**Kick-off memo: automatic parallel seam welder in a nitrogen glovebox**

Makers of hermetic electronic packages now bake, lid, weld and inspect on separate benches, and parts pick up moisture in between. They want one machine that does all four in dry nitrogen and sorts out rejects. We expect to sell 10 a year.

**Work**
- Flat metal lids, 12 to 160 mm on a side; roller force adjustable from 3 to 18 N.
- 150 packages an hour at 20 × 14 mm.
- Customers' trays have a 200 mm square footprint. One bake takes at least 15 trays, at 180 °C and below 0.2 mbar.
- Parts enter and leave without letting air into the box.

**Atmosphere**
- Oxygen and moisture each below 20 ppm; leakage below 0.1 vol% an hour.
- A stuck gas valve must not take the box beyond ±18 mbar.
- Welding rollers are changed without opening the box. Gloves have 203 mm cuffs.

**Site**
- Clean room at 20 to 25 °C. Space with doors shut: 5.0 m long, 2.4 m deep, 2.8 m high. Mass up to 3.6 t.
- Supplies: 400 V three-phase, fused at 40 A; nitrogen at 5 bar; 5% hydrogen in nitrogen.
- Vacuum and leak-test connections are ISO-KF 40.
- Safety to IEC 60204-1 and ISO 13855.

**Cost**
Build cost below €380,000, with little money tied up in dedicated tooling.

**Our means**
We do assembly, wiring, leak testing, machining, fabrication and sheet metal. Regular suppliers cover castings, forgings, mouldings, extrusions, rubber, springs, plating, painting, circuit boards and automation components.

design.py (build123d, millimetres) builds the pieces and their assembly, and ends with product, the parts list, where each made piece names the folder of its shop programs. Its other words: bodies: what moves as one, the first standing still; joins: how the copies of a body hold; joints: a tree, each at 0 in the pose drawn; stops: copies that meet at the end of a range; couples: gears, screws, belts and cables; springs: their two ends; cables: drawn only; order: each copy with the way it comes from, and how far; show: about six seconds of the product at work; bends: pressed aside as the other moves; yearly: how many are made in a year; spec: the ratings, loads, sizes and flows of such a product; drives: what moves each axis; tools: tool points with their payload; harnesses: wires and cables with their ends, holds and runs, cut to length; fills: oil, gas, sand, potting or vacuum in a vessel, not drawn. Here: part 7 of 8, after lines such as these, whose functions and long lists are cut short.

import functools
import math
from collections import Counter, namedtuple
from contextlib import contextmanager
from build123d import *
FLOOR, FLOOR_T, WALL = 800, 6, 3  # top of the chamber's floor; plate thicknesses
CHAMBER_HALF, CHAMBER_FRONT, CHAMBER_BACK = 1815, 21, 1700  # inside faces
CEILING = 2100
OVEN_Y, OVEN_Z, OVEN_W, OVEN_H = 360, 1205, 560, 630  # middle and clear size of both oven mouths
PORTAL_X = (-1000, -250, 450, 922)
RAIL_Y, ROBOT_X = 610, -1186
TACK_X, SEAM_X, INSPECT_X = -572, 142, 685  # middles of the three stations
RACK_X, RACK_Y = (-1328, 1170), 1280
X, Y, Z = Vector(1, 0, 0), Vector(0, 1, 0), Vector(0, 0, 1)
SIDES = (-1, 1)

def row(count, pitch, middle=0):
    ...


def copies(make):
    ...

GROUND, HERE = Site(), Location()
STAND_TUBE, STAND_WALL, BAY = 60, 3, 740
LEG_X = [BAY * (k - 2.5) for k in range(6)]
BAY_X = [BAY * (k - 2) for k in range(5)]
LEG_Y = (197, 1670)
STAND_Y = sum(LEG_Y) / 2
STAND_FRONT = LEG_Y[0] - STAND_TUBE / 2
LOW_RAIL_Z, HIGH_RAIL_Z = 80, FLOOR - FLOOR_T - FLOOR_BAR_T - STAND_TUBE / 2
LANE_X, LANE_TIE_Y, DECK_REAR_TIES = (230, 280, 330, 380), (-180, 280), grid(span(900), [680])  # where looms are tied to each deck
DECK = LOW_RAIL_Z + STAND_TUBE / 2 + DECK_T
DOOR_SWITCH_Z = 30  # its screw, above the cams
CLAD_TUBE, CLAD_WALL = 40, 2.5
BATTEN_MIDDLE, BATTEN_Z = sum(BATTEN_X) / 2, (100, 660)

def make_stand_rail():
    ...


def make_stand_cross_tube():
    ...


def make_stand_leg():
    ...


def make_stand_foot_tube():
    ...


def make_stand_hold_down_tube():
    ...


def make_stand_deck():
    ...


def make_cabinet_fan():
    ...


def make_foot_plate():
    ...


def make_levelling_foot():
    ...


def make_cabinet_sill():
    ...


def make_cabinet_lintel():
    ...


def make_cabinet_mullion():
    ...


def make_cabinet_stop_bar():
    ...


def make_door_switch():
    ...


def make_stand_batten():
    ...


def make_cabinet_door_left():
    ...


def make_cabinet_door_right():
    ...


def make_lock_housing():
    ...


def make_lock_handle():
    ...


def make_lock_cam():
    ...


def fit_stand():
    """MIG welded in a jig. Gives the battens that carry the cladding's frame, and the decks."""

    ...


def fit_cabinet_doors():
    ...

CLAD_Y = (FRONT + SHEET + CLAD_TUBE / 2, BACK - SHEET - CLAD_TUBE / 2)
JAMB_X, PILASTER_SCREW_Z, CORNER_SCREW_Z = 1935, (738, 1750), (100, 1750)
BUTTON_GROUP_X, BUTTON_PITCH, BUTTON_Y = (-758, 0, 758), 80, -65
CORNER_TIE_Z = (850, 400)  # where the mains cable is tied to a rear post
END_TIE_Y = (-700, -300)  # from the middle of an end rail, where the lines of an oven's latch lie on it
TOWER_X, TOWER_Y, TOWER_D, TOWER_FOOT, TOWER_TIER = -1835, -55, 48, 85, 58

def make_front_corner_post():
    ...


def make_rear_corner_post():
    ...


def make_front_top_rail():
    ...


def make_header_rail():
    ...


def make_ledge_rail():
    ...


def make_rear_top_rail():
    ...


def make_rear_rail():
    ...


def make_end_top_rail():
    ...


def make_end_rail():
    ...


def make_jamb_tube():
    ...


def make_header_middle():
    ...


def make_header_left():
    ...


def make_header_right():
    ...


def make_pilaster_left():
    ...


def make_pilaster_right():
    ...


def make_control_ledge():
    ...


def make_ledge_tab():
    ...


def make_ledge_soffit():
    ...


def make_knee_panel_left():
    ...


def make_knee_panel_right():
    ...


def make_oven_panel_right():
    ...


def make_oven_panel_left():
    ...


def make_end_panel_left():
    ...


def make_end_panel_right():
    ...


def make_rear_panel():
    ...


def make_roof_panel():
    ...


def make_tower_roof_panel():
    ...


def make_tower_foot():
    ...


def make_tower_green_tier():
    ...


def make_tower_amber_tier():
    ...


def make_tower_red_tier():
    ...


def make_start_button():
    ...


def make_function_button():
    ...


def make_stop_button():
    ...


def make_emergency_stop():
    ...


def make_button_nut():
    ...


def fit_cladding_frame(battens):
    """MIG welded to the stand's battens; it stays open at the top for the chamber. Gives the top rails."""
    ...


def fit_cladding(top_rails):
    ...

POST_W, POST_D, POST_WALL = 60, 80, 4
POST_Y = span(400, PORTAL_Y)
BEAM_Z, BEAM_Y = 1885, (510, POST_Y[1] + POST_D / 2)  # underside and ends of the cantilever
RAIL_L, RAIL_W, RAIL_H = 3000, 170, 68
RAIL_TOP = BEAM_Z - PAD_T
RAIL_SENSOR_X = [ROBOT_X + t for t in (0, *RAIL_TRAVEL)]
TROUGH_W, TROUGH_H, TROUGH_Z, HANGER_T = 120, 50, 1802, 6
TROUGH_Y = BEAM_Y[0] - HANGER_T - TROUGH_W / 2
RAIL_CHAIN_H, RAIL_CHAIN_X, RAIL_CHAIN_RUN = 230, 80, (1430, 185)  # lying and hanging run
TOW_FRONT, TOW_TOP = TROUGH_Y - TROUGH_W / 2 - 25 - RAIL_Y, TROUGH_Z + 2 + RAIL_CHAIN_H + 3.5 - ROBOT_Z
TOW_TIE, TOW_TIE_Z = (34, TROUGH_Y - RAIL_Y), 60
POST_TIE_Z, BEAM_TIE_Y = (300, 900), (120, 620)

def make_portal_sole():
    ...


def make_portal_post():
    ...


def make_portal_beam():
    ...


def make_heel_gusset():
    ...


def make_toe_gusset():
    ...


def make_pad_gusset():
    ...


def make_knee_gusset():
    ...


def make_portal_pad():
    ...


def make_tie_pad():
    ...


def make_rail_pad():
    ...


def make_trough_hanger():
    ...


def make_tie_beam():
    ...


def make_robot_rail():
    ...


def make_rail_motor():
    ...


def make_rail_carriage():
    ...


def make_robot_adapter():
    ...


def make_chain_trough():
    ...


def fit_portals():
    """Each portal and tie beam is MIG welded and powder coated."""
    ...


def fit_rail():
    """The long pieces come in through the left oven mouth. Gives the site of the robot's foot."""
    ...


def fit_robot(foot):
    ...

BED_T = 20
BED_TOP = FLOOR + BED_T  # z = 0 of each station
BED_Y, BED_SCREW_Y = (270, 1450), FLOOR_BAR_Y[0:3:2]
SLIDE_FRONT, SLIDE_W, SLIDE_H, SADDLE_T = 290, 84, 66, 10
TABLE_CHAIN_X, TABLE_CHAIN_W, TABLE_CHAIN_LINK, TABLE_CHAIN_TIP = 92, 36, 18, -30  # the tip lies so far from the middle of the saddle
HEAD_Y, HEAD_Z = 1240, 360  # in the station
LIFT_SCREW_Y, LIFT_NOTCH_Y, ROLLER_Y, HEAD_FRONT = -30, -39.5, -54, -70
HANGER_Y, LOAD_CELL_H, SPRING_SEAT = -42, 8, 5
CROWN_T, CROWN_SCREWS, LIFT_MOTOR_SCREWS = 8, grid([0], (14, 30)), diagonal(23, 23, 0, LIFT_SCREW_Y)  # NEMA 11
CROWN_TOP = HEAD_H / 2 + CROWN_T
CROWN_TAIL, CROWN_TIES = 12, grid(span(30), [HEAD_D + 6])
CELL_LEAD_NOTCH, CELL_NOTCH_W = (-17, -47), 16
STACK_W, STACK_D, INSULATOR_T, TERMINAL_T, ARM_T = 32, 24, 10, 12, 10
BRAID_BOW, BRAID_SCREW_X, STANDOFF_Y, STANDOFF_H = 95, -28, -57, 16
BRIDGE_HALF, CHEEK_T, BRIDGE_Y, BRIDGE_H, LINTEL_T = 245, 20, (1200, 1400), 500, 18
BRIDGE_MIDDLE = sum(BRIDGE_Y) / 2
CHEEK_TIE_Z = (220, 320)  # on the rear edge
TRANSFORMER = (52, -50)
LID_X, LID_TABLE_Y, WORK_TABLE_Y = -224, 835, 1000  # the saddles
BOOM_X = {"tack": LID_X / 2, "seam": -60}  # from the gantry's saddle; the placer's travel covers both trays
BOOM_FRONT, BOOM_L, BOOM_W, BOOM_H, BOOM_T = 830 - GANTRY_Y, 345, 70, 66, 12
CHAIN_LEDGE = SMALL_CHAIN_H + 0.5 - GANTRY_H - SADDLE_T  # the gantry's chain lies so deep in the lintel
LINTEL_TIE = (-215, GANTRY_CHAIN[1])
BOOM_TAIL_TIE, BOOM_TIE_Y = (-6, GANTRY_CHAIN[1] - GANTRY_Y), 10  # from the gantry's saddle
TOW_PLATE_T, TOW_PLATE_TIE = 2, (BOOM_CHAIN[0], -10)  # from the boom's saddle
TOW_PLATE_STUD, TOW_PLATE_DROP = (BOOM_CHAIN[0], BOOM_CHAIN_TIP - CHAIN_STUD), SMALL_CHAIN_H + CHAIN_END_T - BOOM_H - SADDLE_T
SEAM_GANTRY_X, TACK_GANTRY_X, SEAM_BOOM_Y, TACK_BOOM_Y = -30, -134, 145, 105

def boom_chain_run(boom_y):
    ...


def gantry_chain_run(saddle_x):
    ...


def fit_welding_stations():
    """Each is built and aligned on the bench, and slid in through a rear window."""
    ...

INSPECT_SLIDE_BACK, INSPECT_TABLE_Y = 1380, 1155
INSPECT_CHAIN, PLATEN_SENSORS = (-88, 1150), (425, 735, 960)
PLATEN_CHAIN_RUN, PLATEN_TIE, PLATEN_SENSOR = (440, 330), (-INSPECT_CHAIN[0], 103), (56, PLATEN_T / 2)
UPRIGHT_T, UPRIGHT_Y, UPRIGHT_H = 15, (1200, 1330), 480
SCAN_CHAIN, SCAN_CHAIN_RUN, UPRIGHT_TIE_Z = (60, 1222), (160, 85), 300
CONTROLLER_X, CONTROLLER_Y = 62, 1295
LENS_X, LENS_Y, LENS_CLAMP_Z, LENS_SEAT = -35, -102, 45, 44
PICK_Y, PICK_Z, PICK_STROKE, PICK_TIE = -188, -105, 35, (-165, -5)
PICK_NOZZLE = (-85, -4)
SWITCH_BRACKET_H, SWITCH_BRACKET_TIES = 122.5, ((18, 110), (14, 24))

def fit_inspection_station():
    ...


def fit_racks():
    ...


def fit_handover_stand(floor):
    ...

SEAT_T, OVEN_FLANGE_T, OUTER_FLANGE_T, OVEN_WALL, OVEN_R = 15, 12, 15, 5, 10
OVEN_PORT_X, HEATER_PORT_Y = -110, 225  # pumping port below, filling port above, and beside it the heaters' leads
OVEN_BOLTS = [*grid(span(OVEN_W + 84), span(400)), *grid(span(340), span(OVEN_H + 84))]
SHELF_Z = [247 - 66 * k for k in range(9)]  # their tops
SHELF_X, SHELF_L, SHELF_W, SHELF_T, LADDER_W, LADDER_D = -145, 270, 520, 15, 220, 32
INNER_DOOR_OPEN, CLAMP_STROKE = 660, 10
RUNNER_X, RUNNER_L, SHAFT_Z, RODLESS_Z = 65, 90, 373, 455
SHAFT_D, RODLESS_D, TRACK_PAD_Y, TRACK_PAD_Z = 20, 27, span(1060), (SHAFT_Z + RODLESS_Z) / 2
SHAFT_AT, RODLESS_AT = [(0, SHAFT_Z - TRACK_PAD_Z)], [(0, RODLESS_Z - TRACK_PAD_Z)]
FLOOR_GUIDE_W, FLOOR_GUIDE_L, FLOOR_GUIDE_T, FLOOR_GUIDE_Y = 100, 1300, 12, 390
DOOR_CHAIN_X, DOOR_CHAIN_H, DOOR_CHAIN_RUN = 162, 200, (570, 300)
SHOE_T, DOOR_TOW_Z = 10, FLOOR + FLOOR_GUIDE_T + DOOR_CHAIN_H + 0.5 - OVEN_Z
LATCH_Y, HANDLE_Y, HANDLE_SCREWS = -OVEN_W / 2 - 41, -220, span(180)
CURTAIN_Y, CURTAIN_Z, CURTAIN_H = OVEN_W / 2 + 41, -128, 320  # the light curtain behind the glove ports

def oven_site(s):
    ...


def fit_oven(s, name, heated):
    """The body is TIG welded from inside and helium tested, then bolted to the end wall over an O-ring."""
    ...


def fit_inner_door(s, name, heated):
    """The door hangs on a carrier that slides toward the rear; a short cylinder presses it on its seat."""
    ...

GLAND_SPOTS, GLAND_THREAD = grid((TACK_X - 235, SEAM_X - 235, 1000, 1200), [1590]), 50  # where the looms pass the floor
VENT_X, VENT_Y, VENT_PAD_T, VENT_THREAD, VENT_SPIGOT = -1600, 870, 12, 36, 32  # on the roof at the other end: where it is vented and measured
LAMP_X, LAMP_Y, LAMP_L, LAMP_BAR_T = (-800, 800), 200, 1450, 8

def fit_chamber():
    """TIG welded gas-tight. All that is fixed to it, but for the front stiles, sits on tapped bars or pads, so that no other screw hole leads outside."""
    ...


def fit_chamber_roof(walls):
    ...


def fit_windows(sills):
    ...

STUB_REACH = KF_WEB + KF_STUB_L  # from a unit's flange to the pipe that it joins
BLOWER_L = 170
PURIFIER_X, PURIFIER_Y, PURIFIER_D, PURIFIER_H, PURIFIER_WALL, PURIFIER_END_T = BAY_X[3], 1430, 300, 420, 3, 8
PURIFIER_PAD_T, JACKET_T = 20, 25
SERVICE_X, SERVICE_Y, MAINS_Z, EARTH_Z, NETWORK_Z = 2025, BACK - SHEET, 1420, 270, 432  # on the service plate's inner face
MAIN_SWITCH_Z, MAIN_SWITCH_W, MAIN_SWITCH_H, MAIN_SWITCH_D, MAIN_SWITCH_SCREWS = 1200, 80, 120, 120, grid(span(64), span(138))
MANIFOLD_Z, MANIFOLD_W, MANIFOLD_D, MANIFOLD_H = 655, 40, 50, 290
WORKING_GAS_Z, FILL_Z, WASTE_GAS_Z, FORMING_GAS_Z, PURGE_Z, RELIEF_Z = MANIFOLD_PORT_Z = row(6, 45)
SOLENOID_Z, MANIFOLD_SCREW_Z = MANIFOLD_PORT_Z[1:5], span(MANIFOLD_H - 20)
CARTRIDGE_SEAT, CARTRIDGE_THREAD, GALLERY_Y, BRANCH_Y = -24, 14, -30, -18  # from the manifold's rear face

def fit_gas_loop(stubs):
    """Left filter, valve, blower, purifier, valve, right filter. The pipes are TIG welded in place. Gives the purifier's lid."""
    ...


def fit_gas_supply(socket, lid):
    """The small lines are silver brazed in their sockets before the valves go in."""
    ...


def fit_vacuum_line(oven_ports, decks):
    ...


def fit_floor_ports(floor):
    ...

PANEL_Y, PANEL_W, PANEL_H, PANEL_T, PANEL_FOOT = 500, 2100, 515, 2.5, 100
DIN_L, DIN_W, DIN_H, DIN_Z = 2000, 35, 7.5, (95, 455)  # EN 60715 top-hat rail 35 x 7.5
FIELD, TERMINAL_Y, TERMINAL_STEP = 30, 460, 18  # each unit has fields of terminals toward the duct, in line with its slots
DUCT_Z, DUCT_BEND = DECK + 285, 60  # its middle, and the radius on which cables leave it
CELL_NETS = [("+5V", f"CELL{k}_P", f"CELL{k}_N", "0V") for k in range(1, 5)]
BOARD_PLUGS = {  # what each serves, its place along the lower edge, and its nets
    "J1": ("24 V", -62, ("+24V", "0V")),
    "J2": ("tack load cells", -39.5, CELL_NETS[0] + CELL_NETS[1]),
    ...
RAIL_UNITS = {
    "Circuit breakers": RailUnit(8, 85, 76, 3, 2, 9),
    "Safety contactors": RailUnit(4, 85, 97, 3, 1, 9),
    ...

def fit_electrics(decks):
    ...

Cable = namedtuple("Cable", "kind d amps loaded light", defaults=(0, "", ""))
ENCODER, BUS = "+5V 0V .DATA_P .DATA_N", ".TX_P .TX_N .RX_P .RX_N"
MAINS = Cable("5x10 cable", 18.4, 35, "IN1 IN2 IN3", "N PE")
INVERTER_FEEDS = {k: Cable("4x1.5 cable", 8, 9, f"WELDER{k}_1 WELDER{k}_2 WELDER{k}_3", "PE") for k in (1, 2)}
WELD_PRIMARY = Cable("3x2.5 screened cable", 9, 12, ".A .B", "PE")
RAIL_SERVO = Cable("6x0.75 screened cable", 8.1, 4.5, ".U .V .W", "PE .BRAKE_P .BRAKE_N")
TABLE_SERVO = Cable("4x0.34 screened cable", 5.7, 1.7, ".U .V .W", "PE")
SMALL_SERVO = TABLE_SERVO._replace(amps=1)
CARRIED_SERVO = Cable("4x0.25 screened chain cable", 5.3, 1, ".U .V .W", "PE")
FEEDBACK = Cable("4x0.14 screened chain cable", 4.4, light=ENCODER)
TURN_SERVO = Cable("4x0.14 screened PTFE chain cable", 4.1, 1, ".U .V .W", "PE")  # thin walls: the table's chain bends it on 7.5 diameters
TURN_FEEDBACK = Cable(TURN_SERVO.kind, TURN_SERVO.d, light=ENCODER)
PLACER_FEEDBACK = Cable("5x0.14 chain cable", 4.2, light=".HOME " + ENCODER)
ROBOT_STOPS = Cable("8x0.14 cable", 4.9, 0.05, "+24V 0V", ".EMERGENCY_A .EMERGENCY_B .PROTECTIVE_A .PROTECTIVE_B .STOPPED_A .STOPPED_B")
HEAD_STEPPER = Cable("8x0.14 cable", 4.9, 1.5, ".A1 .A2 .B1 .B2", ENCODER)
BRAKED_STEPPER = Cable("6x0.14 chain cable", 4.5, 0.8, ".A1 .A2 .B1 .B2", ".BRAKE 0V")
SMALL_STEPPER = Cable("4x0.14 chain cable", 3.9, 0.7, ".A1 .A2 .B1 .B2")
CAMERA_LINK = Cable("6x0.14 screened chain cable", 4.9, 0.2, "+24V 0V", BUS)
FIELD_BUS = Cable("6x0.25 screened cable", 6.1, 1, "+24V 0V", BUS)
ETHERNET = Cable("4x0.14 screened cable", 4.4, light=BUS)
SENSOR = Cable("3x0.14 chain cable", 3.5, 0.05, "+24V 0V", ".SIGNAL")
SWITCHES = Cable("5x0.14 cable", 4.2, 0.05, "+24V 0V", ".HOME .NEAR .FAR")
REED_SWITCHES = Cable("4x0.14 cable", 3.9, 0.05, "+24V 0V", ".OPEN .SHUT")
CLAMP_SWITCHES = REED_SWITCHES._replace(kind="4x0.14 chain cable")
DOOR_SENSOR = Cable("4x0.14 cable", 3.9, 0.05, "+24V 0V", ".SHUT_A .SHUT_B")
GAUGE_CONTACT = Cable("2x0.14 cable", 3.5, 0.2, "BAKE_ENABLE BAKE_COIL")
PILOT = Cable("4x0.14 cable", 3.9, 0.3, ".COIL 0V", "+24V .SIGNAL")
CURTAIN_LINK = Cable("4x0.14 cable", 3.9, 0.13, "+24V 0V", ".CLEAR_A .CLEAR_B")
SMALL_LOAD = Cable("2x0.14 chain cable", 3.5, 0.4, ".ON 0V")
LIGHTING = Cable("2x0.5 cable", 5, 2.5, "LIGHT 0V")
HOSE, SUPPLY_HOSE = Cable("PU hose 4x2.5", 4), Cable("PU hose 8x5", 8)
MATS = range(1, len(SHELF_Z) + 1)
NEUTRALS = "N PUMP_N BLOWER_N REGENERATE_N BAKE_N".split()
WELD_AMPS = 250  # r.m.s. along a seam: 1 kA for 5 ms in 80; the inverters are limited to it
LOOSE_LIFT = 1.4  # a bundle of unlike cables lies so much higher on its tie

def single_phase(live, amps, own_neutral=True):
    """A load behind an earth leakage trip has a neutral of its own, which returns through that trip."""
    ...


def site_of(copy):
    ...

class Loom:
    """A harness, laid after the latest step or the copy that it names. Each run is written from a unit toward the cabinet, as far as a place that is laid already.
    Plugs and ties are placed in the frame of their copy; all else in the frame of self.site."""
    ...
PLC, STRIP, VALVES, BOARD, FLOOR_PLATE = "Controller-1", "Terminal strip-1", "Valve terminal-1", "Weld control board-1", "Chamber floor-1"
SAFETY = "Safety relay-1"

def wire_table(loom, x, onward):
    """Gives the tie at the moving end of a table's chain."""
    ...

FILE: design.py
def wire_head(loom, k, side, drive, cheek_tie):
    """Lift motor and load cell, in a loop from the crown to the cheek; and the weld current, from the transformer by the standoff to the electrode."""
    station, head, crown = loom.site, site_of(f"Head carriage-{k}"), f"Head crown-{k}"
    standoff, net = f"Braid standoff-{k}", f"WELD{k}"
    x = head.frame.position.X - station.frame.position.X
    tail = loom.run(loom.tie(crown, (*CROWN_TIES[0], CROWN_T), Y, Z, after=standoff), 390, ((x + side * BRIDGE_HALF) / 2, 1490, 440), cheek_tie)
    loom.site = head
    loom.feed(SMALL_STEPPER, drive, loom.plug(f"Lift motor-{k}", "lead", (-6, 14, 12), Y), tail)
    edge = loom.run(loom.tape(crown, (*CELL_LEAD_NOTCH, CROWN_TOP - CROWN_T / 2), Z, -X, after=standoff), (-18, -32, CROWN_TOP + 14), tail)
    cell = loom.plug(f"Load cell-{k}", "lead", (-4.6, -4.6, -LOAD_CELL_H / 2), -X - Y, fitted_in_place=True)
    loom.feed(Cable("4x0.03 flex cable", 1.5, light=" ".join(CELL_NETS[k - 1])), "J2" if k < 3 else "J3", cell, 112, (-13, -66, 37), (-18, -56, 28), (-18, -45, 45), edge)
    loom.site = station
    with Loom(f"Weld lead {k}", station, standoff) as weld:
        ring = weld.plug(standoff, "ring M8", (0, 0, STANDOFF_H), X + Y * 0.3, Z, mm2=70)  # DIN 46234 lug 8-70
        winding = weld.plug(station.nearest("Weld transformer"), "lead", (side * 45, 70, -20), Y)
        weld.run(ring, (x + 40, HEAD_Y - 16, HEAD_Z + CROWN_TOP + 18), weld.tie(crown, (*CROWN_TIES[1], CROWN_T), Y, Z), 500 - 30 * side, ((x + TRANSFORMER[0] + side * 45) / 2, 1510 - 10 * side, 380), winding)
        weld.wire(net, ring, winding, 70, "silicone black", WELD_AMPS)
    with Loom(f"Weld strap {k}", head, standoff) as strap:
        ends = strap.plug(f"Terminal block-{k}", "ring M8", (BRAID_SCREW_X, 0, TERMINAL_T), -X, Z, mm2=50), strap.plug(standoff, "ring M8", (0, 0, STANDOFF_H), X * side, Z, mm2=50)
        strap.run(ends[0], 335, (side * BRAID_BOW, ROLLER_Y, 10), ends[1], cover="bonded")
        strap.wire(f"{net} {net}", *ends, 25, "silicone orange", WELD_AMPS / 2)


def wire_welding_station(loom, k, name, saddle_x, boom_y, gland, deck_tie):
    """Gives the tie at the moving end of the boom's chain."""
    station, servo, stepper, gland_x = loom.site, f"Servo drive-{k}", f"Stepper drive-{k}", -235
    edge = BRIDGE_Y[1] - BRIDGE_MIDDLE
    low, high = (loom.tie(f"Bridge motor cheek-{k}", (0, edge, z), Z, Y) for z in CHEEK_TIE_Z)
    loom.run(high, low, gland)
    behind = loom.run(loom.tape(FLOOR_PLATE, (20, 1590, -BED_T), X), (-90, 1590, 60), (gland_x + 60, 1590, 125), gland)
    right = loom.run(loom.tie(f"Bridge cheek-{k}", (0, edge, CHEEK_TIE_Z[1]), Z, Y), behind)
    loom.servo(TABLE_SERVO, servo, f"Table motor-{k}", ((0, 75, 30), (0, 105, 30)), Z, (gland_x / 2, 1530, 195), gland)
    leads = loom.feed(TURN_SERVO, servo, loom.plug(f"Turntable case-{k}", "lead", (5, 50, 25), Y), (50, WORK_TABLE_Y + 95, 102), wire_table(loom, 0, [behind]))
    loom.cable(TURN_FEEDBACK, leads, servo)
    loom.cable(SENSOR, leads, PLC)
    with Loom(name + " tray sensor", site_of(f"Turntable rotor-{k}")) as lead:
        sensor = lead.plug(lead.site.nearest("Tray sensor"), "lead", (0, 0, -16), Y)
        slip_ring = lead.plug(f"Turntable rotor-{k}", "lead", (42, 0, -6), X)
        lead.cable(SENSOR, lead.run(sensor, slip_ring), slip_ring)
    primary = loom.run(loom.plug(f"Weld transformer-{k}", "lead", (0, 70, 45), Y), (-90, 1470, 335), low)
    loom.cable(WELD_PRIMARY, primary, loom.run(loom.plug(f"Weld inverter-{k}", "M23 3", (-50, 250, 25), Y), *deck_tie))
    for n, side, tie in zip((2 * k - 1, 2 * k), SIDES, (high, right)):
        loom.feed(HEAD_STEPPER, stepper, loom.plug(f"Head motor case-{n}", "M12 8", (-38, 21, 0), Y), low)
        wire_head(loom, n, side, stepper, tie)
    loom.servo(SMALL_SERVO, servo, f"Gantry motor-{k}", ((-42, 75, 0), (-42, 105, 0)), -X, (-190, 1500, 480), high)
    plate, boom_x = name + " boom plate-1", BOOM_X[name.lower()]
    lintel = loom.tie(f"Bridge lintel-{k}", (LINTEL_TIE[0], LINTEL_TIE[1] - BRIDGE_MIDDLE, LINTEL_T - CHAIN_LEDGE), X, Z)
    tail = loom.chain(loom.tie(plate, (*BOOM_TAIL_TIE, 0), X, -Z), name + " gantry energy chain-1", gantry_chain_run(saddle_x)[0], lintel, (-255, 1422, 520), (-292, 1418, 462), high)
    loom.site = site_of(plate)
    beside = loom.run(loom.tie(plate, (boom_x - BOOM_W / 2, BOOM_TIE_Y, BOOM_T / 2), Y, -X * LOOSE_LIFT), (boom_x - 34, 70, 2), tail)
    leads = loom.feed(CARRIED_SERVO, servo, loom.plug(f"Boom slide-{k}", "lead", (25, BOOM_L + 42, BOOM_H / 2 + 10), X), (boom_x - 60, -90, -25), (boom_x - 52, -45, 3), beside)
    loom.cable(FEEDBACK, leads, servo)
    towed = loom.chain(loom.tie(f"Boom tow plate-{k}", (*TOW_PLATE_TIE, -TOW_PLATE_DROP), Y, Z), name + " boom energy chain-1", boom_chain_run(boom_y)[0], beside)
    loom.site, facing_left = site_of(f"Boom tow plate-{k}"), X if name == "Tack" else -X
    camera = loom.plug(f"Camera-{k}", "M8 6", facing_left * 15 - Z * 60, facing_left)
    loom.feed(CAMERA_LINK, PLC, camera, (-88, 45 + 15 * facing_left.X, -45), towed)
    return towed


def wire_inner_door(loom, s, gland):
    """Both cylinders of a door, the light curtain on its seat and the terminal box on the rack beside it, along the floor to a gland."""
    k, rear, floor = 1 + (s > 0), -s, FLOOR - OVEN_Z
    loom.site, lane = oven_site(s), rear * (CHAMBER_BACK - 50 - OVEN_Y)
    rack = CHAMBER_HALF - abs(RACK_X[k - 1])
    port = CHAMBER_HALF - abs(loom.stops[gland][0].X)
    gathered = loom.run(*[loom.tape(FLOOR_PLATE, (u, lane, floor), X) for u in (330, 480)], (port - 215, lane, floor + 28), (port - 55, lane - rear * 45, floor + 135), gland)
    wall = [loom.tape("Chamber end right-1" if s > 0 else "Chamber end left-1", (0, lane, z), Z, X) for z in (RODLESS_Z - 150, floor + 150)]
    head = loom.plug(f"Rodless cylinder-{k}", "lead", (0, rear * (TRACK_PAD_Y[1] + 30), RODLESS_AT[0][1]), Y * rear)
    loom.air(2, loom.feed(REED_SWITCHES, PLC, head, *wall, gathered, cover="spiral"))
    beside = loom.tape(FLOOR_PLATE, (DOOR_CHAIN_X + 80, rear * FLOOR_GUIDE_Y, floor), Y)
    towed = loom.tie(f"Door tow bracket-{k}", (DOOR_CHAIN_X, 0, DOOR_TOW_Z), Y, -Z)
    loom.chain(towed, f"Door energy chain-{k}", DOOR_CHAIN_RUN[0], (DOOR_CHAIN_X + 42, rear * (FLOOR_GUIDE_Y - 60), floor + 20), beside, (DOOR_CHAIN_X + 80, lane - rear * 200, floor + 5), (DOOR_CHAIN_X + 82, lane - rear * 90, floor + 5), gathered)
    clamp_ports = loom.plug(f"Clamp cylinder-{k}", "lead", (30, -rear * 33, 0), Y * -rear)
    loom.air(2, loom.feed(CLAMP_SWITCHES, SAFETY, clamp_ports, (DOOR_CHAIN_X - 5, rear * (INNER_DOOR_OPEN - 135), DOOR_TOW_Z / 2), (DOOR_CHAIN_X, rear * (INNER_DOOR_OPEN - 60), DOOR_TOW_Z - 12), towed, cover="spiral"))
    box = loom.plug(GROUND.nearest("Terminal box", RACK_X[k - 1], RACK_Y), "M12 8", (0, 37.5, 30), Y)
    loom.feed(FIELD_BUS, PLC, box, (rack - 120, rear * 1130, 100), (235, lane - rear * 30, floor + 100), gathered)
    skirting = [loom.tape(FLOOR_PLATE, (SEAT_T + 40, rear * y, floor), Y, after=f"Floor guide-{k}") for y in (-220, 50, 320, 590, 860, 1100)]
    curtain = loom.plug(f"Light curtain-{k}", "lead", (7, 0, -CURTAIN_H / 2), -Z)
    loom.feed(CURTAIN_LINK, SAFETY, curtain, *skirting, (110, lane - rear * 45, floor + 5), gathered)


def wire_tack_station():
    station = GROUND.at(Pos(TACK_X, 0, BED_TOP))
    with Loom("Tack station and oven door", station) as loom:
        lane = loom.deck_lane(-1, 0)
        gland = loom.floor_gland(0, lane)
        loom.servo(TABLE_SERVO, "Servo drive-3", "Lid motor-1", ((-30, 75, 0), (-30, 105, 0)), -X, (-355, 1185, 20), loom.tape(FLOOR_PLATE, (-350, 1330, -BED_T), Y), (-270, 1550, 105), gland)
        towed = wire_table(loom, LID_X, [(-195, 1560, 90), gland])
        sensor = loom.plug(station.nearest("Tray sensor", LID_X, 0), "lead", (0, 0, -18), Y)
        loom.feed(SENSOR, PLC, sensor, (LID_X + TABLE_CHAIN_X, LID_TABLE_Y + 35, 115), towed)
        towed = wire_welding_station(loom, 1, "Tack", TACK_GANTRY_X, TACK_BOOM_Y, gland, [(-470, 1330, DECK + 20 - BED_TOP), lane])
        leads = loom.feed(BRAKED_STEPPER, "Stepper drive-1", loom.plug("Placer slide-1", "lead", (20, 10, -85), X), (-52, 5, -80), (-58, 30, -48), towed)
        loom.cable(PLACER_FEEDBACK, leads, "Stepper drive-1")
        nozzle = loom.plug("Nozzle motor case-1", "lead", (7, 0, 40), Z)
        loom.air(1, loom.feed(SMALL_STEPPER, "Stepper drive-1", nozzle, 300, (-15, 85, -130), (-60, 75, -70), (-58, 35, -25), towed, cover="spiral"))
        wire_inner_door(loom, -1, gland)


def wire_seam_station():
    with Loom("Seam station", GROUND.at(Pos(SEAM_X, 0, BED_TOP))) as loom:
        lane = loom.deck_lane(-1, 1)
        gland = loom.floor_gland(1, Vector(-230, 1605, 430), loom.tie("Stand deck-1", (*DECK_REAR_TIES[1], 0), X, Z), lane)
        wire_welding_station(loom, 2, "Seam", SEAM_GANTRY_X, SEAM_BOOM_Y, gland, [Vector(-950, 1420, DECK + 10), lane])

def wire_inspection_station():
    with Loom("Inspection station and lock door", GROUND.at(Pos(INSPECT_X, 0, BED_TOP))) as loom:
        gland, gland_x = loom.floor_gland(2, loom.deck_lane(1, 0)), GLAND_SPOTS[2][0] - INSPECT_X
        rear = loom.run(*[loom.tape("Inspection bed-1", (110, y, 0), Y, after="Platen slide-1") for y in (1100, BED_Y[1] - 30)], (gland_x - 45, 1565, 100), gland)
        leads = loom.feed(TABLE_SERVO, "Servo drive-3", loom.plug("Platen motor-1", "lead", (-38, 60, -20), -X), loom.tape("Inspection bed-1", (110, 300, 0), Y), rear)
        loom.cable(FEEDBACK, leads, "Servo drive-3")
        loom.feed(SWITCHES, PLC, loom.plug("Platen sensors-1", "lead", (-SLIDE_W / 2 - 7, PLATEN_SENSORS[0] - 12, 12), -Y), rear)
        towed = loom.tie("Inspection platen-1", (*PLATEN_TIE, 0), Y, -Z, after="Inspection platen-1")
        behind = loom.tape("Inspection bed-1", (INSPECT_CHAIN[0], BED_Y[1] - 30, 0), Y)
        loom.chain(towed, "Platen energy chain-1", PLATEN_CHAIN_RUN[0], behind, loom.tape(FLOOR_PLATE, (90, 1600, -BED_T), X), (gland_x - 45, 1600, 110), gland, after="Platen energy chain-1")
        loom.feed(SENSOR, PLC, loom.plug(loom.site.nearest("Tray sensor", 0, INSPECT_SLIDE_BACK), "lead", (0, 0, -12), Y), towed)
        left, right = (loom.tie(f"Inspection upright-{k}", (0, UPRIGHT_Y[1] - UPRIGHT_Y[0], UPRIGHT_TIE_Z), Z, Y * LOOSE_LIFT) for k in (1, 2))
        loom.run(right, gland)
        loom.servo(SMALL_SERVO, "Servo drive-3", "Scan motor-1", ((0, 75, -30), (0, 48, -30)), -Z, (-175, 1330, 370), left, (80, 1480, 160), gland)
        loom.feed(FIELD_BUS, PLC, loom.plug(loom.site.nearest("Terminal box", CONTROLLER_X, CONTROLLER_Y), "M12 8", (60, 37.5, 30), Y), (150, 1410, 450), right)
        bracket = "Switch bracket-1"
        towed = loom.tie(bracket, (*SWITCH_BRACKET_TIES[0], SWITCH_BRACKET_H - 2), X, -Z)
        loom.chain(towed, "Scan energy chain-1", SCAN_CHAIN_RUN[0], (160, 1232, 503), (182, 1335, 502), (180, 1375, 430), right)
        loom.site = site_of("Scan plate-1")
        top = loom.run(loom.tie(bracket, (*SWITCH_BRACKET_TIES[1], SWITCH_BRACKET_H), Y + X * 0.5, Z), (22, 80, 190), towed, cover="spiral")
        loom.feed(CAMERA_LINK, PLC, loom.plug("Inspection camera-1", "M8 6", (0, 0, 76), Z), top)
        loom.feed(SMALL_LOAD, PLC, loom.plug("Small ring light-1", "lead", (46, 0, 0), Z), (10, LENS_Y + 5, 90), top)
        loom.feed(SMALL_LOAD, PLC, loom.plug("Large ring light-1", "lead", (62, 0, 0), Z), (16, LENS_Y + 5, 90), top)
        pick = loom.run(loom.tie("Pick plate-1", (0, *PICK_TIE), Z, -X), (10, -135, 150), top, cover="spiral")
        loom.air(2, loom.run(loom.plug("Pick cylinder-1", "fitting", (-10, 8, 40), Z), pick))
        switch = loom.feed(SENSOR, PLC, loom.plug("Vacuum switch-1", "lead", (15, -14, -8), X), (14, -30, 180), top)
        loom.air(1, switch)
        loom.cable(HOSE, loom.run(loom.plug("Pick arm-1", "fitting", (*PICK_NOZZLE, -135), Z), 300, (-25, -200, -150), (20, -160, -55), pick), switch)
        wire_inner_door(loom, 1, gland)


def wire_robot():
    """Up the last portal, along the trough and through the chain to the robot's foot; and on to the rail's motor and the lamps."""
    x = PORTAL_X[-1]
    with Loom("Robot, rail and lamps") as loom:
        lane = loom.deck_lane(1, 1)
        low, high = (loom.tie("Portal post-8", (0, POST_D / 2, z), Z, Y, after="Rail energy chain-1") for z in POST_TIE_Z)
        front, rear = (loom.tie("Portal beam-4", (POST_W / 2, y, 0), Y, X) for y in BEAM_TIE_Y)
        loom.run(front, rear, (x + 42, POST_Y[1] + 35, BEAM_Z - 10), high, low, (1010, 1490, 990), loom.floor_gland(3, lane), cover="spiral")
        rail = loom.run(loom.tape("Robot rail-1", (1160, 560, RAIL_TOP), X), (x + 90, 565, BEAM_Z + 25), front)
        loom.feed(RAIL_SERVO, "Servo drive-3", loom.plug("Rail motor-1", "M17 6", (-40, -15, 90), -X), rail)
        loom.feed(FEEDBACK, "Servo drive-3", loom.plug("Rail motor-1", "M12 4", (-40, -15, 170), -X), rail)
        flank, on_flank = RAIL_Y - RAIL_W / 2, RAIL_TOP - 10
        home, near, far = (loom.plug("Robot rail-1", "lead", (u, -RAIL_W / 2 - 5, 34 - RAIL_H), Z) for u in RAIL_SENSOR_X)
        along = loom.run(*[loom.tape("Robot rail-1", (u, flank, on_flank), X, -Y) for u in row(8, 275, -140)], (x + 50, flank - 4, on_flank + 5), (x + 66, flank + 20, BEAM_Z + 15), front)
        loom.feed(SENSOR._replace(light=".HOME"), PLC, home, along)
        loom.feed(SENSOR._replace(light=".NEAR"), PLC, near, (RAIL_SENSOR_X[1] + 45, flank - 6, on_flank + 5), along)
        loom.feed(SENSOR._replace(light=".FAR"), PLC, far, (RAIL_SENSOR_X[2] - 30, flank + 5, RAIL_TOP + 14), rail)
        lamp = loom.plug("Light bar-2", "M8 3", (LAMP_L / 2 - 40, 20, -11), Y)
        loom.feed(LIGHTING, STRIP, lamp, loom.tape("Chamber roof-1", (1460, 360, CEILING), Y, -Z), rail)
        trough = loom.tape("Chain trough-1", (x - 90, TROUGH_Y + 40, TROUGH_Z + 2), X)
        towed = loom.chain(loom.tie("Chain tow arm-1", (*TOW_TIE, TOW_TOP - 3), X, -Z), "Rail energy chain-1", RAIL_CHAIN_RUN[0], trough, (x + 40, TROUGH_Y + 46, BEAM_Z - 15), front)
        control = loom.run(loom.plug("Robot control unit-1", "M23 12", (170, 175, 25), Y), (1060, 1300, DECK + 15), lane)
        loom.feed(single_phase("ROBOT", 4.5, own_neutral=False), STRIP, loom.plug("Robot control unit-1", "M17 3", (120, 175, 25), Y), (1030, 1330, DECK + 15), lane)
        loom.feed(ETHERNET, PLC, loom.plug("Robot control unit-1", "M12 4", (205, 175, 25), Y), (1080, 1275, DECK + 15), lane)
        loom.feed(ROBOT_STOPS, SAFETY, loom.plug("Robot control unit-1", "M12 8", (80, 175, 25), Y), (1000, 1355, DECK + 15), lane)
        loom.site = site_of("Robot base-1")
        socket = loom.plug("Robot base-1", "M23 12", (0, -88, -40), -Y)
        loom.run(socket, (0, TOW_FRONT + 8, -20), loom.tie("Chain tow arm-1", (0, TOW_FRONT, TOW_TIE_Z), Z, -Y), (45, TOW_FRONT - 30, TOW_TOP - 55), (125, TOW_FRONT - 15, TOW_TOP - 28), (125, TOW_FRONT + 72, TOW_TOP - 14), towed, cover="spiral")
        loom.cable(Cable("9x1.5 screened chain cable", 12, 8, ".DC1 .DC2 .RETURN1 .RETURN2", "PE " + BUS), socket, control)
        loom.air(2, socket)
    with Loom("Lamp link") as loom:
        ends = [loom.plug(f"Light bar-{k}", "M8 3", (-s * (LAMP_L / 2 - 20), 20, -11), Y) for k, s in zip((1, 2), SIDES)]
        loom.cable(LIGHTING, loom.run(ends[0], (0, LAMP_Y + 120, CEILING - 20), ends[1]), ends[1])
    with Loom("Fork sensor lead", site_of("Tray fork-1")) as loom:
        flange = loom.plug("Robot flange-1", "M8 3", (0, 45, 25), Y)
        loom.cable(SENSOR, loom.run(loom.plug("Fork sensor-1", "lead", (0, 0, 25), Z), (45, 90, 62), flange, cover="spiral"), flange)
    with Loom("Tray clamp hoses", site_of("Tray fork-1")) as loom:
        flange = loom.plug("Robot flange-1", "fitting", (0, -45, 25), -Y)
        ports = loom.run(loom.plug("Pusher cylinder-1", "fitting", (0, -22, 9), -Y), (55, -85, 30), flange, cover="spiral")
        for _ in range(2):
            loom.cable(HOSE, ports, flange)


def wire_angle_valve(loom, k, *onward):
    loom.air(1, loom.feed(PILOT, PLC, loom.plug(f"Angle valve-{k}", "lead", (0, 0, -170), -Z), *onward))


def wire_oven(loom, s, lane):
    """What is outside an oven: its vacuum valve, latch, door sensor, gas head and earth wire. Gives the upper hold on the end wall behind it."""
    k, rear, wall = 1 + (s > 0), -s, "Chamber end right-1" if s > 0 else "Chamber end left-1"
    loom.site, deck = oven_site(s), DECK - OVEN_Z
    edge = loom.run(loom.tape(f"Stand deck-{k}", (10, rear * 620, deck), X), (350, rear * 950, deck + 10), lane)
    wire_angle_valve(loom, 2 + k, (-140, rear * 480, deck + 80), edge)
    low, high = (loom.tape(wall, (-WALL, rear * 420, z), Z, -X) for z in (-200, 330))
    loom.run(high, low, (-160, rear * 450, -430), (-130, rear * 590, deck + 110), edge)
    latch = loom.plug(f"Latch cylinder-{k}", "lead", (70, 0, 0), X)
    rail = [loom.tie(f"End rail-{2 * k}", (s * y, 0, CLAD_TUBE / 2), X, Z) for y in END_TIE_Y]
    down = (-245, rear * 340, BATTEN_Z[1] + CLAD_TUBE / 2 - OVEN_Z), (-200, rear * 440, deck + 440), (-160, rear * 520, deck + 130)
    below = loom.run(loom.fork((-220, rear * LATCH_Y, -190), Z), (-255, rear * LATCH_Y, -380), *rail, *down, edge)
    loom.air(2, loom.feed(REED_SWITCHES, SAFETY, latch, (-205, rear * LATCH_Y, -60), below))
    past_latch = [(-195, rear * LATCH_Y, 10)] if s < 0 else []
    loom.feed(DOOR_SENSOR, SAFETY, loom.plug(f"Outer door sensor-{k}", "lead", (50, 0, 0), X), *past_latch, below)
    gas_head = loom.feed(PILOT, PLC, loom.plug(f"Oven gas head-{k}", "lead", (0, 0, -110), -Z), (-60, rear * 180, 570), high)
    loom.air(1, gas_head)
    if s < 0:
        loom.cable(GAUGE_CONTACT, gas_head, STRIP)
    bolt = loom.plug(f"Oven flange-{k}", "ring M6", (-OVEN_FLANGE_T, rear * OVEN_BOLTS[3][0], OVEN_BOLTS[3][1]), Y * rear, -X)
    loom.wire("PE", loom.run(bolt, (-22, rear * 385, 150), low), STRIP, 6, "green-yellow")
    return high


def wire_services():
    """All that stands outside the chamber."""
    with Loom("Left services") as loom:
        lane = loom.deck_lane(-1, 2)
        deck = loom.run(loom.tape("Stand deck-1", (-1020, 1290, DECK), X), lane)
        far = loom.run(loom.tape("Stand deck-1", (-400, 1290, DECK), X), deck)
        loom.feed(single_phase("PUMP", 2.6), STRIP, loom.plug("Vacuum pump-1", "M17 3", (-85, -360, 150), -X), far)
        loom.feed(SMALL_LOAD, PLC, loom.plug("Cabinet fan-1", "lead", (0, 74, 2.5), Y), far)
        for k in (1, 2):
            loom.feed(INVERTER_FEEDS[k], STRIP, loom.plug(f"Weld inverter-{k}", "M17 4", (0, 250, 25), Y), deck)
            loom.feed(Cable("2x0.14 screened cable", 3.9, light=" ".join(BOARD_PLUGS[f"J{4 + k}"][2])), f"J{4 + k}", loom.plug(f"Weld inverter-{k}", "M8 3", (50, 250, 25), Y), deck)
            loom.feed(ETHERNET, PLC, loom.plug(f"Weld inverter-{k}", "M12 4", (78, 250, 25), Y), deck)  # schedule and current out; ready, fault and measured current back
        loom.feed(single_phase("BLOWER", 1.8), STRIP, loom.plug("Gas blower-1", "M17 3", (BLOWER_L / 2, 0, -140), -Z), lane)
        wire_angle_valve(loom, 1, loom.tape("Stand deck-1", (-1370, 1400, DECK), Y), lane)
        wall = wire_oven(loom, -1, lane)
        heaters = Cable("12x0.75 cable", 10, 1.3, " ".join(f"HEAT{k}" for k in MATS) + " BAKE_N BAKE_N", "PE")
        plug = loom.feed(heaters, STRIP, loom.plug("Heater feedthrough-1", "lead", (0, 0, -30), -Z), (-60, 320, 490), wall)
        loom.cable(Cable("18x0.14 screened cable", 7.3, light=" ".join(f"TC{k}_P TC{k}_N" for k in MATS)), plug, PLC)
        loom.site = GROUND
        roof = loom.run(loom.tape("Chamber roof-1", (15 - CHAMBER_HALF, VENT_Y - 50, CEILING + WALL), X), (-CHAMBER_HALF - 25, VENT_Y - 52, CEILING + 12), (-CHAMBER_HALF - 75, VENT_Y - 70, CEILING - 50), wall)
        for sensor, r in (("Pressure sensor-1", 13.5), ("Dew point sensor-1", 13.5), ("Oxygen sensor-1", 20)):
            loom.feed(SENSOR, PLC, loom.plug(sensor, "M8 3", (-r, 0, 55), -X, keyed="numbered labels"), roof)
        loom.feed(SMALL_LOAD, PLC, loom.plug("Exhaust valve-1", "lead", (-52, 0, 45), -X), roof)
    with Loom("Right services") as loom:
        lane = loom.deck_lane(1, 2)
        jacket = loom.plug("Purifier heater-1", "lead", (PURIFIER_D / 2 + JACKET_T, 0, 50 - PURIFIER_H), X)
        loom.feed(single_phase("REGENERATE", 4.4), STRIP, jacket, (1180, 1400, DECK + 40), lane)
        wire_angle_valve(loom, 2, loom.tape("Stand deck-2", (1270, 1400, DECK), Y), lane)
        loom.feed(SMALL_LOAD, PLC, loom.plug("Cabinet fan-2", "lead", (0, 74, 2.5), Y), loom.tape("Stand deck-2", (1480, 900, DECK), X), (1320, 880, DECK + 35), loom.onward[lane])
        plate = loom.run(loom.tape("Service plate-1", (SERVICE_X - 35, SERVICE_Y, 350), Z, -Y), (1700, 1660, DECK + 60), loom.tie("Stand deck-2", (*DECK_REAR_TIES[1], 0), X, Z), lane)
        loom.feed(PILOT, SAFETY, loom.plug("Dump valve-1", "M8 4", (0, -50, 0), -Y), (SERVICE_X - 20, SERVICE_Y - 162, MANIFOLD_Z + WORKING_GAS_Z / 2 - 112), plate)
        for k, z in enumerate(SOLENOID_Z, 1):
            loom.feed(SMALL_LOAD, PLC, loom.plug(f"Gas valve-{k}", "M8 3", (0, -50, 0), -Y, keyed="numbered labels"), (SERVICE_X - 20, SERVICE_Y - 162 - 12 * k, MANIFOLD_Z + z / 2 - 112), plate)
        loom.feed(SENSOR, PLC, loom.plug("Purifier pressure sensor-1", "M8 3", (0, -13.5, 55), -Y, keyed="numbered labels"), (SERVICE_X - 15, SERVICE_Y - 190, 770), (SERVICE_X - 25, SERVICE_Y - 230, 570), plate)
        loom.feed(ETHERNET, PLC, loom.plug("Network socket-1", "lead", (0, -13, -6.5), -Z), plate)
        supply = loom.plug("Gas manifold-1", "fitting", (8 - MANIFOLD_W / 2, BRANCH_Y, WORKING_GAS_Z), -X)
        loom.cable(SUPPLY_HOSE, loom.run(supply, (SERVICE_X - 65, SERVICE_Y - 15, 490), plate), VALVES)
        dumped = loom.plug("Gas manifold-1", "fitting", (0, GALLERY_Y, 8 - MANIFOLD_H / 2), -Z)
        loom.cable(SUPPLY_HOSE, loom.run(dumped, plate), VALVES)
        wire_oven(loom, 1, lane)


def wire_mains():
    """From the gland straight into the main switch; from there down the corner post to the cabinet."""

    def pole(loom, s):
        return loom.plug("Main switch-1", "screw", (0, 22 - MAIN_SWITCH_D, s * MAIN_SWITCH_H / 2), Z * s, X, pitch=12, fitted_in_place=True)

    with Loom("Supply") as loom:
        gland = loom.hold("gland", site_of("Mains gland-1"), (0, 15, 0), Y, by="Mains gland-1")
        line_side = pole(loom, 1)
        loom.feed(MAINS._replace(loaded="L1 L2 L3"), line_side, loom.open_end((SERVICE_X, SERVICE_Y + 60, MAINS_Z), -Y), gland, line_side)
    with Loom("Mains") as loom:
        deck = loom.run(loom.tape("Stand deck-2", (1800, 1540, DECK), X), loom.deck_lane(1, 3))
        post = [loom.tie("Rear corner post-2", (-CLAD_TUBE / 2, 0, z), Z, -X) for z in CORNER_TIE_Z]
        loom.feed(MAINS, STRIP, pole(loom, -1), *post, (2050, 1770, 200), (1960, 1590, 140), deck)
        loom.wire("PE", loom.run(loom.plug("Earth stud-1", "ring M6", (0, -5, 0), -X, -Y), (1965, 1800, 240), deck), STRIP, 6, "green-yellow")


def wire_heaters():
    """PTFE leads from each mat up a ladder's channel, clear of the shelves, and through the seal of the feedthrough."""
    channel = OVEN_PORT_X, (OVEN_W + SHELF_W) / 4 - 1
    with Loom("Shelf heaters", oven_site(-1)) as loom:
        pins = loom.plug("Heater feedthrough-1", "lead", (0, 0, STUB_REACH + OVEN_WALL), Z)
        onward = [(*channel, 268), (OVEN_PORT_X, HEATER_PORT_Y, 292), pins]
        for k, top in zip(MATS, SHELF_Z):
            z = top - SHELF_T - 4
            if k < len(MATS):
                onward = [loom.run(loom.fork((*channel, top), Z), *onward, dressed=True)]
            mat = loom.run(loom.plug(f"Shelf heater-{k}", "lead", (OVEN_PORT_X - SHELF_X, OVEN_W / 2 - 50, -1.5), Y - Z, X, pitch=3), (OVEN_PORT_X, OVEN_W / 2 - 42, z - 6), (*channel, z - 6), *onward, dressed=True)
            for net, colour, amps in ((f"HEAT{k}", "brown", 1.3), ("BAKE_N", "blue", 1.3), ("PE", "green-yellow", 0), (f"TC{k}_P", "green", 0), (f"TC{k}_N", "white", 0)):
                loom.wire(net, mat, pins, 0.25, "PTFE " + colour, amps)


def wire_feeder(net, amps, *units):
    """Three phases, in a bow over the top from a unit to its neighbour."""
    with Loom("Feeder " + net) as loom:
        ends = []
        for copy, field in zip(units, (-1, 0)):
            unit = RAIL_UNITS[copy.rpartition("-")[0]]
            ends.append(loom.plug(copy, "spring", (row(unit.fields, FIELD)[field], TERMINAL_Y - PANEL_Y + DIN_H, unit.high / 2), Z, Y, pitch=unit.pitch))
        loom.run(ends[0], *[loom.stops[end][0] + Z * 50 for end in ends], ends[1], dressed=True)
        loom.wire(f"{net}1 {net}2 {net}3", *ends, 10, "black", amps)


def wire_cabinet():
    breakers, contactors, branches, supply, relays = (piece + "-1" for piece in ("Circuit breakers", "Safety contactors", "Branch breakers", "Power supply", "Heater relays"))
    wire_feeder("DRIVES", 25, breakers, contactors)
    wire_feeder("SAFE", 25, contactors, branches)
    with Loom("Incomer") as loom:
        loom.wire("IN1 IN2 IN3", STRIP, breakers, 10, "black", MAINS.amps)
        loom.wire("N", STRIP, breakers, 10, "blue", 11)
    with Loom("Cabinet loads") as loom:
        for feed in INVERTER_FEEDS.values():
            loom.wire(feed.loaded, branches, STRIP, 2.5, "black", feed.amps)
        loom.wire("ROBOT", breakers, STRIP, 1.5, "black", 4.5)
        loom.wire("BAKE1 BAKE2 BAKE3", breakers, relays, 1.5, "black", 3.9)
        loom.wire(" ".join(NEUTRALS[1:]), breakers, STRIP, 1.5, "blue", 4.4)
        loom.wire("LOADS1 LOADS2 LOADS3", breakers, relays, 1.5, "black", 4.4)
        loom.wire("PUMP BLOWER", relays, STRIP, 0.75, "black", 2.6)
        loom.wire("REGENERATE", relays, STRIP, 1.5, "black", 4.4)
        loom.wire(" ".join(f"HEAT{k}" for k in MATS), relays, STRIP, 0.75, "black", 1.3)
    with Loom("Cabinet relays") as loom:
        loom.wire(" ".join(f"RELAY{k}" for k in range(1, 13)) + " 0V", PLC, relays, 0.25, "blue", 0.02)
    with Loom("Cabinet servos") as loom:
        for k in (1, 2, 3):
            drive = f"Servo drive-{k}"
            loom.wire(f"SERVO{k}", branches, drive, 1.5, "black", 6.5)
            loom.wire("N", STRIP, drive, 1.5, "blue", 6.5)
            loom.wire("PE", STRIP, drive, 1.5, "green-yellow")
    with Loom("Cabinet") as loom:
        loom.wire("CONTROL", breakers, supply, 1.5, "black", 2.4)
        loom.wire("CONTROL_N", breakers, supply, 1.5, "blue", 2.4)
        loom.wire("PE", STRIP, supply, 1.5, "green-yellow")
        loom.wire("RAW24V", supply, branches, 10, "blue", 20)
        loom.wire("0V", supply, STRIP, 10, "blue", 20)
        loom.wire("STEPPERS24V", branches, contactors, 2.5, "blue", 8.4)
        for k in (1, 2, 3):
            drive = f"Servo drive-{k}"
            loom.wire("LOGIC24V", branches, drive, 0.5, "blue", 0.8)
            loom.wire("0V", supply, drive, 0.5, "white", 0.8)
            loom.wire("TORQUE_OFF1 TORQUE_OFF2", SAFETY, drive, 0.5, "violet", 0.05)
        for k in (1, 2):
            loom.wire("LOGIC24V", branches, f"Stepper drive-{k}", 0.5, "blue", 0.3)
            loom.wire("SAFE24V", contactors, f"Stepper drive-{k}", 1.5, "blue", 4.2)
            loom.wire("0V", supply, f"Stepper drive-{k}", 1.5, "white", 4.2)
        for net, unit, mm2, amps in (("PLC24V", PLC, 1.5, 6), ("RELAY24V", SAFETY, 0.5, 1.6), ("VALVES24V", VALVES, 0.5, 0.7), ("+24V", "J1", 0.5, 0.1)):
            loom.wire(net, branches, unit, mm2, "blue", amps)
            loom.wire("0V", supply, unit, mm2, "blue", amps)
        loom.wire("CYLINDERS24V", SAFETY, VALVES, 0.5, "violet", 0.5)
        loom.wire("COIL1 COIL2 MIRROR", SAFETY, contactors, 0.5, "violet", 0.2)
        loom.wire("BAKE_ENABLE", SAFETY, STRIP, 0.5, "violet", 0.2)
        loom.wire("BAKE_COIL", STRIP, relays, 0.5, "violet", 0.2)
        loom.wire("SAFE_STATE RESET", SAFETY, PLC, 0.5, "violet")
        loom.wire("LIGHT", PLC, STRIP, 0.75, "blue", 2.5)
        loom.wire(" ".join(BOARD_PLUGS["J4"][2]), "J4", PLC, 0.25, "grey")
        stations = [PLC, "Servo drive-1", "Servo drive-2", "Servo drive-3", "Stepper drive-1", "Stepper drive-2"]
        loom.close_fields(PLC)
        loom.cable(ETHERNET, VALVES, PLC)
        for source, unit in zip(stations, stations[1:]):
            loom.cable(ETHERNET, unit, source)


def wire_controls():
    """Buttons, signal tower and the cabinet's door switches. The emergency stops lie in series, in two channels."""
    behind_posts, z, on_rails, way_x, behind_legs = CLAD_Y[0] + CLAD_TUBE / 2, 700, HIGH_RAIL_Z - 15, -1200, STAND_FRONT + STAND_TUBE
    with Loom("Buttons, tower and door switches") as loom:

        def dress(*via, **more):
            return loom.run(*via, dressed=True, **more)

        mouth = loom.duct_mouth(-1, 3)
        bearer_x = LEG_X[1] - STAND_TUBE / 2
        bearer = loom.tape(GROUND.nearest("Stand cross tube", bearer_x, STAND_Y, HIGH_RAIL_Z), (bearer_x, 380, on_rails), Y, -X)
        dress(bearer, (bearer_x - 10, loom.lane_y, on_rails), (bearer_x - 10, loom.lane_y, z - 20), (-PANEL_W / 2 - 15, loom.lane_y, DUCT_Z - 28), mouth, cover="spiral")
        inside = dress(loom.fork((way_x, 280, z), Y), (bearer_x - 10, 345, on_rails), bearer, cover="spiral")
        under_rail = loom.tape("Stand rail-3", (way_x, LEG_Y[0], HIGH_RAIL_Z - STAND_TUBE / 2), Y, -Z)
        ledge = dress(loom.fork((way_x, 60, z), Y), under_rail, inside, cover="spiral")
        jamb = [loom.tape("Jamb tube-1", (-JAMB_X, behind_posts, v), Z, Y) for v in (1850, 1500, 1150, 820)]
        below = [loom.tape("Ledge rail-1", (u, behind_posts, z), X, Y) for u in (-1800, -1450)]
        tower = dress(loom.plug("Tower foot-1", "screw", (0, 0, 0), -Z, Y, pitch=3, fitted_in_place=True), (TOWER_X, TOWER_Y, 2050), (-JAMB_X, -90, 1900), *jamb, (-JAMB_X, -85, z), *below, (way_x, -85, z), ledge, cover="sleeve")
        loom.wire("GREEN AMBER RED 0V", tower, PLC, 0.5, "blue", 0.1)
        last, channel = [(way_x, BUTTON_Y, z), ledge], SAFETY
        for group, x in enumerate(BUTTON_GROUP_X, 1):
            common = PLC  # a group's supply is looped from button to button
            for k, piece in enumerate(("Start button", "Function button", "Function button", "Stop button", "Emergency stop"), -2):
                u = x + k * BUTTON_PITCH
                if u < BUTTON_GROUP_X[-1] + 2 * BUTTON_PITCH:
                    last = [dress(loom.fork((u - 35, BUTTON_Y, z), X), *last)]
                button = dress(loom.plug(GROUND.nearest(piece, u, BUTTON_Y), "screw", (0, 0, -42), -Z, Y, pitch=3), (u, BUTTON_Y, z), *last)
                if piece == "Emergency stop":
                    loom.wire(f"STOP_A{group} STOP_B{group}", channel, button, 0.5, "violet", 0.05)
                    channel = button
                else:
                    loom.wire(f"KEY{group}{k + 3} LAMP{group}{k + 3}", button, PLC, 0.25, "blue", 0.02)
                    loom.wire("+24V 0V", button, common, 0.25, "blue", 0.08, looped=common != PLC)
                    common = button
        loom.wire("STOP_A4 STOP_B4", channel, SAFETY, 0.5, "violet", 0.05)
        last = [(way_x, behind_legs + 4, z), inside]
        for k, (x, leg_x) in enumerate(zip(BAY_X[1:4], LEG_X[1:4]), 1):
            leg = loom.tape(GROUND.nearest("Stand leg", leg_x, LEG_Y[0]), (leg_x, behind_legs, z), X, Y)
            last = [dress(loom.tape("Stand rail-3", (x - 50, behind_legs, on_rails), X, Y), leg, *last, cover="sleeve")]
            switch = loom.plug(f"Door switch-{k}", "lead", (0, 12, DOOR_SWITCH_Z + 14), Z)
            door = dress(switch, (x, STAND_FRONT + 12, 600), (x, behind_legs + 6, z), (x, behind_legs + 6, on_rails), *last, cover="sleeve")
            loom.wire(f"+24V DOORS{k} 0V", door, SAFETY, 0.25, "blue", 0.05)


def wire_chamber():
    for wire in (wire_heaters, wire_tack_station, wire_seam_station, wire_inspection_station, wire_robot):
        wire()


# ================================================================ order of assembly
OVENS = ((-1, "oven", True), (1, "lock", False))


def fit_machine():
    battens, decks = fit_stand()
    top_rails = fit_cladding_frame(battens)
    floor, walls, sills, floor_stubs, gas_socket = fit_chamber()
    fit_portals()
    fit_chamber_roof(walls)
    robot_foot = fit_rail()
    oven_ports = [fit_oven(*oven) for oven in OVENS]
    for oven in OVENS:
        fit_inner_door(*oven)
    fit_floor_ports(floor)
    fit_electrics(decks)
    fit_gas_supply(gas_socket, fit_gas_loop(floor_stubs))
    fit_vacuum_line(oven_ports, decks)
    wire_services()
    fit_welding_stations()
    fit_inspection_station()
    fit_racks()
    fit_robot(robot_foot)
    fit_handover_stand(floor)
    wire_chamber()
    wire_mains()
    fit_cabinet_doors()
    fit_windows(sills)
    fit_cladding(top_rails)


fit_machine()

if __name__ == "__main__":
    assembly = Compound(children=[
        *copies(make_stand_rail),  # Stand rail
        *copies(make_stand_cross_tube),  # Stand cross tube
        *copies(make_stand_leg),  # Stand leg
        *copies(make_stand_foot_tube),  # Stand foot tube
        *copies(make_stand_hold_down_tube),  # Stand hold down tube
        *copies(make_stand_deck),  # Stand deck
        *copies(make_cabinet_fan),  # Cabinet fan
        *copies(make_foot_plate),  # Foot plate
        *copies(make_levelling_foot),  # Levelling foot
        *copies(make_cabinet_sill),  # Cabinet sill
        *copies(make_cabinet_lintel),  # Cabinet lintel
        *copies(make_cabinet_mullion),  # Cabinet mullion
        *copies(make_cabinet_stop_bar),  # Cabinet stop bar
        *copies(make_door_switch),  # Door switch
        *copies(make_stand_batten),  # Stand batten
        *copies(make_cabinet_door_left),  # Cabinet door left
        *copies(make_cabinet_door_right),  # Cabinet door right
        *copies(make_lock_housing),  # Lock housing
        *copies(make_lock_handle),  # Lock handle
        *copies(make_lock_cam),  # Lock cam
        *copies(make_front_corner_post),  # Front corner post
        *copies(make_rear_corner_post),  # Rear corner post
        *copies(make_front_top_rail),  # Front top rail
        *copies(make_header_rail),  # Header rail
        *copies(make_ledge_rail),  # Ledge rail
        *copies(make_rear_top_rail),  # Rear top rail
        *copies(make_rear_rail),  # Rear rail
        *copies(make_end_top_rail),  # End top rail
        *copies(make_end_rail),  # End rail
        *copies(make_jamb_tube),  # Jamb tube
        *copies(make_header_middle),  # Header middle
        *copies(make_header_left),  # Header left
        *copies(make_header_right),  # Header right
        *copies(make_pilaster_left),  # Pilaster left
        *copies(make_pilaster_right),  # Pilaster right
        *copies(make_control_ledge),  # Control ledge
        *copies(make_ledge_tab),  # Ledge tab
        *copies(make_ledge_soffit),  # Ledge soffit
        *copies(make_knee_panel_left),  # Knee panel left
        *copies(make_knee_panel_right),  # Knee panel right
        *copies(make_oven_panel_right),  # Oven panel right
        *copies(make_oven_panel_left),  # Oven panel left
        *copies(make_end_panel_left),  # End panel left
        *copies(make_end_panel_right),  # End panel right
        *copies(make_rear_panel),  # Rear panel
        *copies(make_roof_panel),  # Roof panel
        *copies(make_tower_roof_panel),  # Tower roof panel
        *copies(make_tower_foot),  # Tower foot

        *copies(make_tower_green_tier),  # Tower green tier
        *copies(make_tower_amber_tier),  # Tower amber tier
        *copies(make_tower_red_tier),  # Tower red tier
        *copies(make_start_button),  # Start button
        *copies(make_function_button),  # Function button
        *copies(make_stop_button),  # Stop button
        *copies(make_emergency_stop),  # Emergency stop
        *copies(make_button_nut),  # Button nut
        *copies(make_portal_sole),  # Portal sole
        *copies(make_portal_post),  # Portal post
        *copies(make_portal_beam),  # Portal beam
        *copies(make_heel_gusset),  # Heel gusset
        *copies(make_toe_gusset),  # Toe gusset
        *copies(make_pad_gusset),  # Pad gusset
        *copies(make_knee_gusset),  # Knee gusset
        *copies(make_portal_pad),  # Portal pad
        *copies(make_tie_pad),  # Tie pad
        *copies(make_rail_pad),  # Rail pad
        *copies(make_trough_hanger),  # Trough hanger
        *copies(make_tie_beam),  # Tie beam
        *copies(make_robot_rail),  # Robot rail
        *copies(make_rail_motor),  # Rail motor
        *copies(make_rail_carriage),  # Rail carriage
        *copies(make_robot_adapter),  # Robot adapter
        *copies(make_chain_trough),  # Chain trough
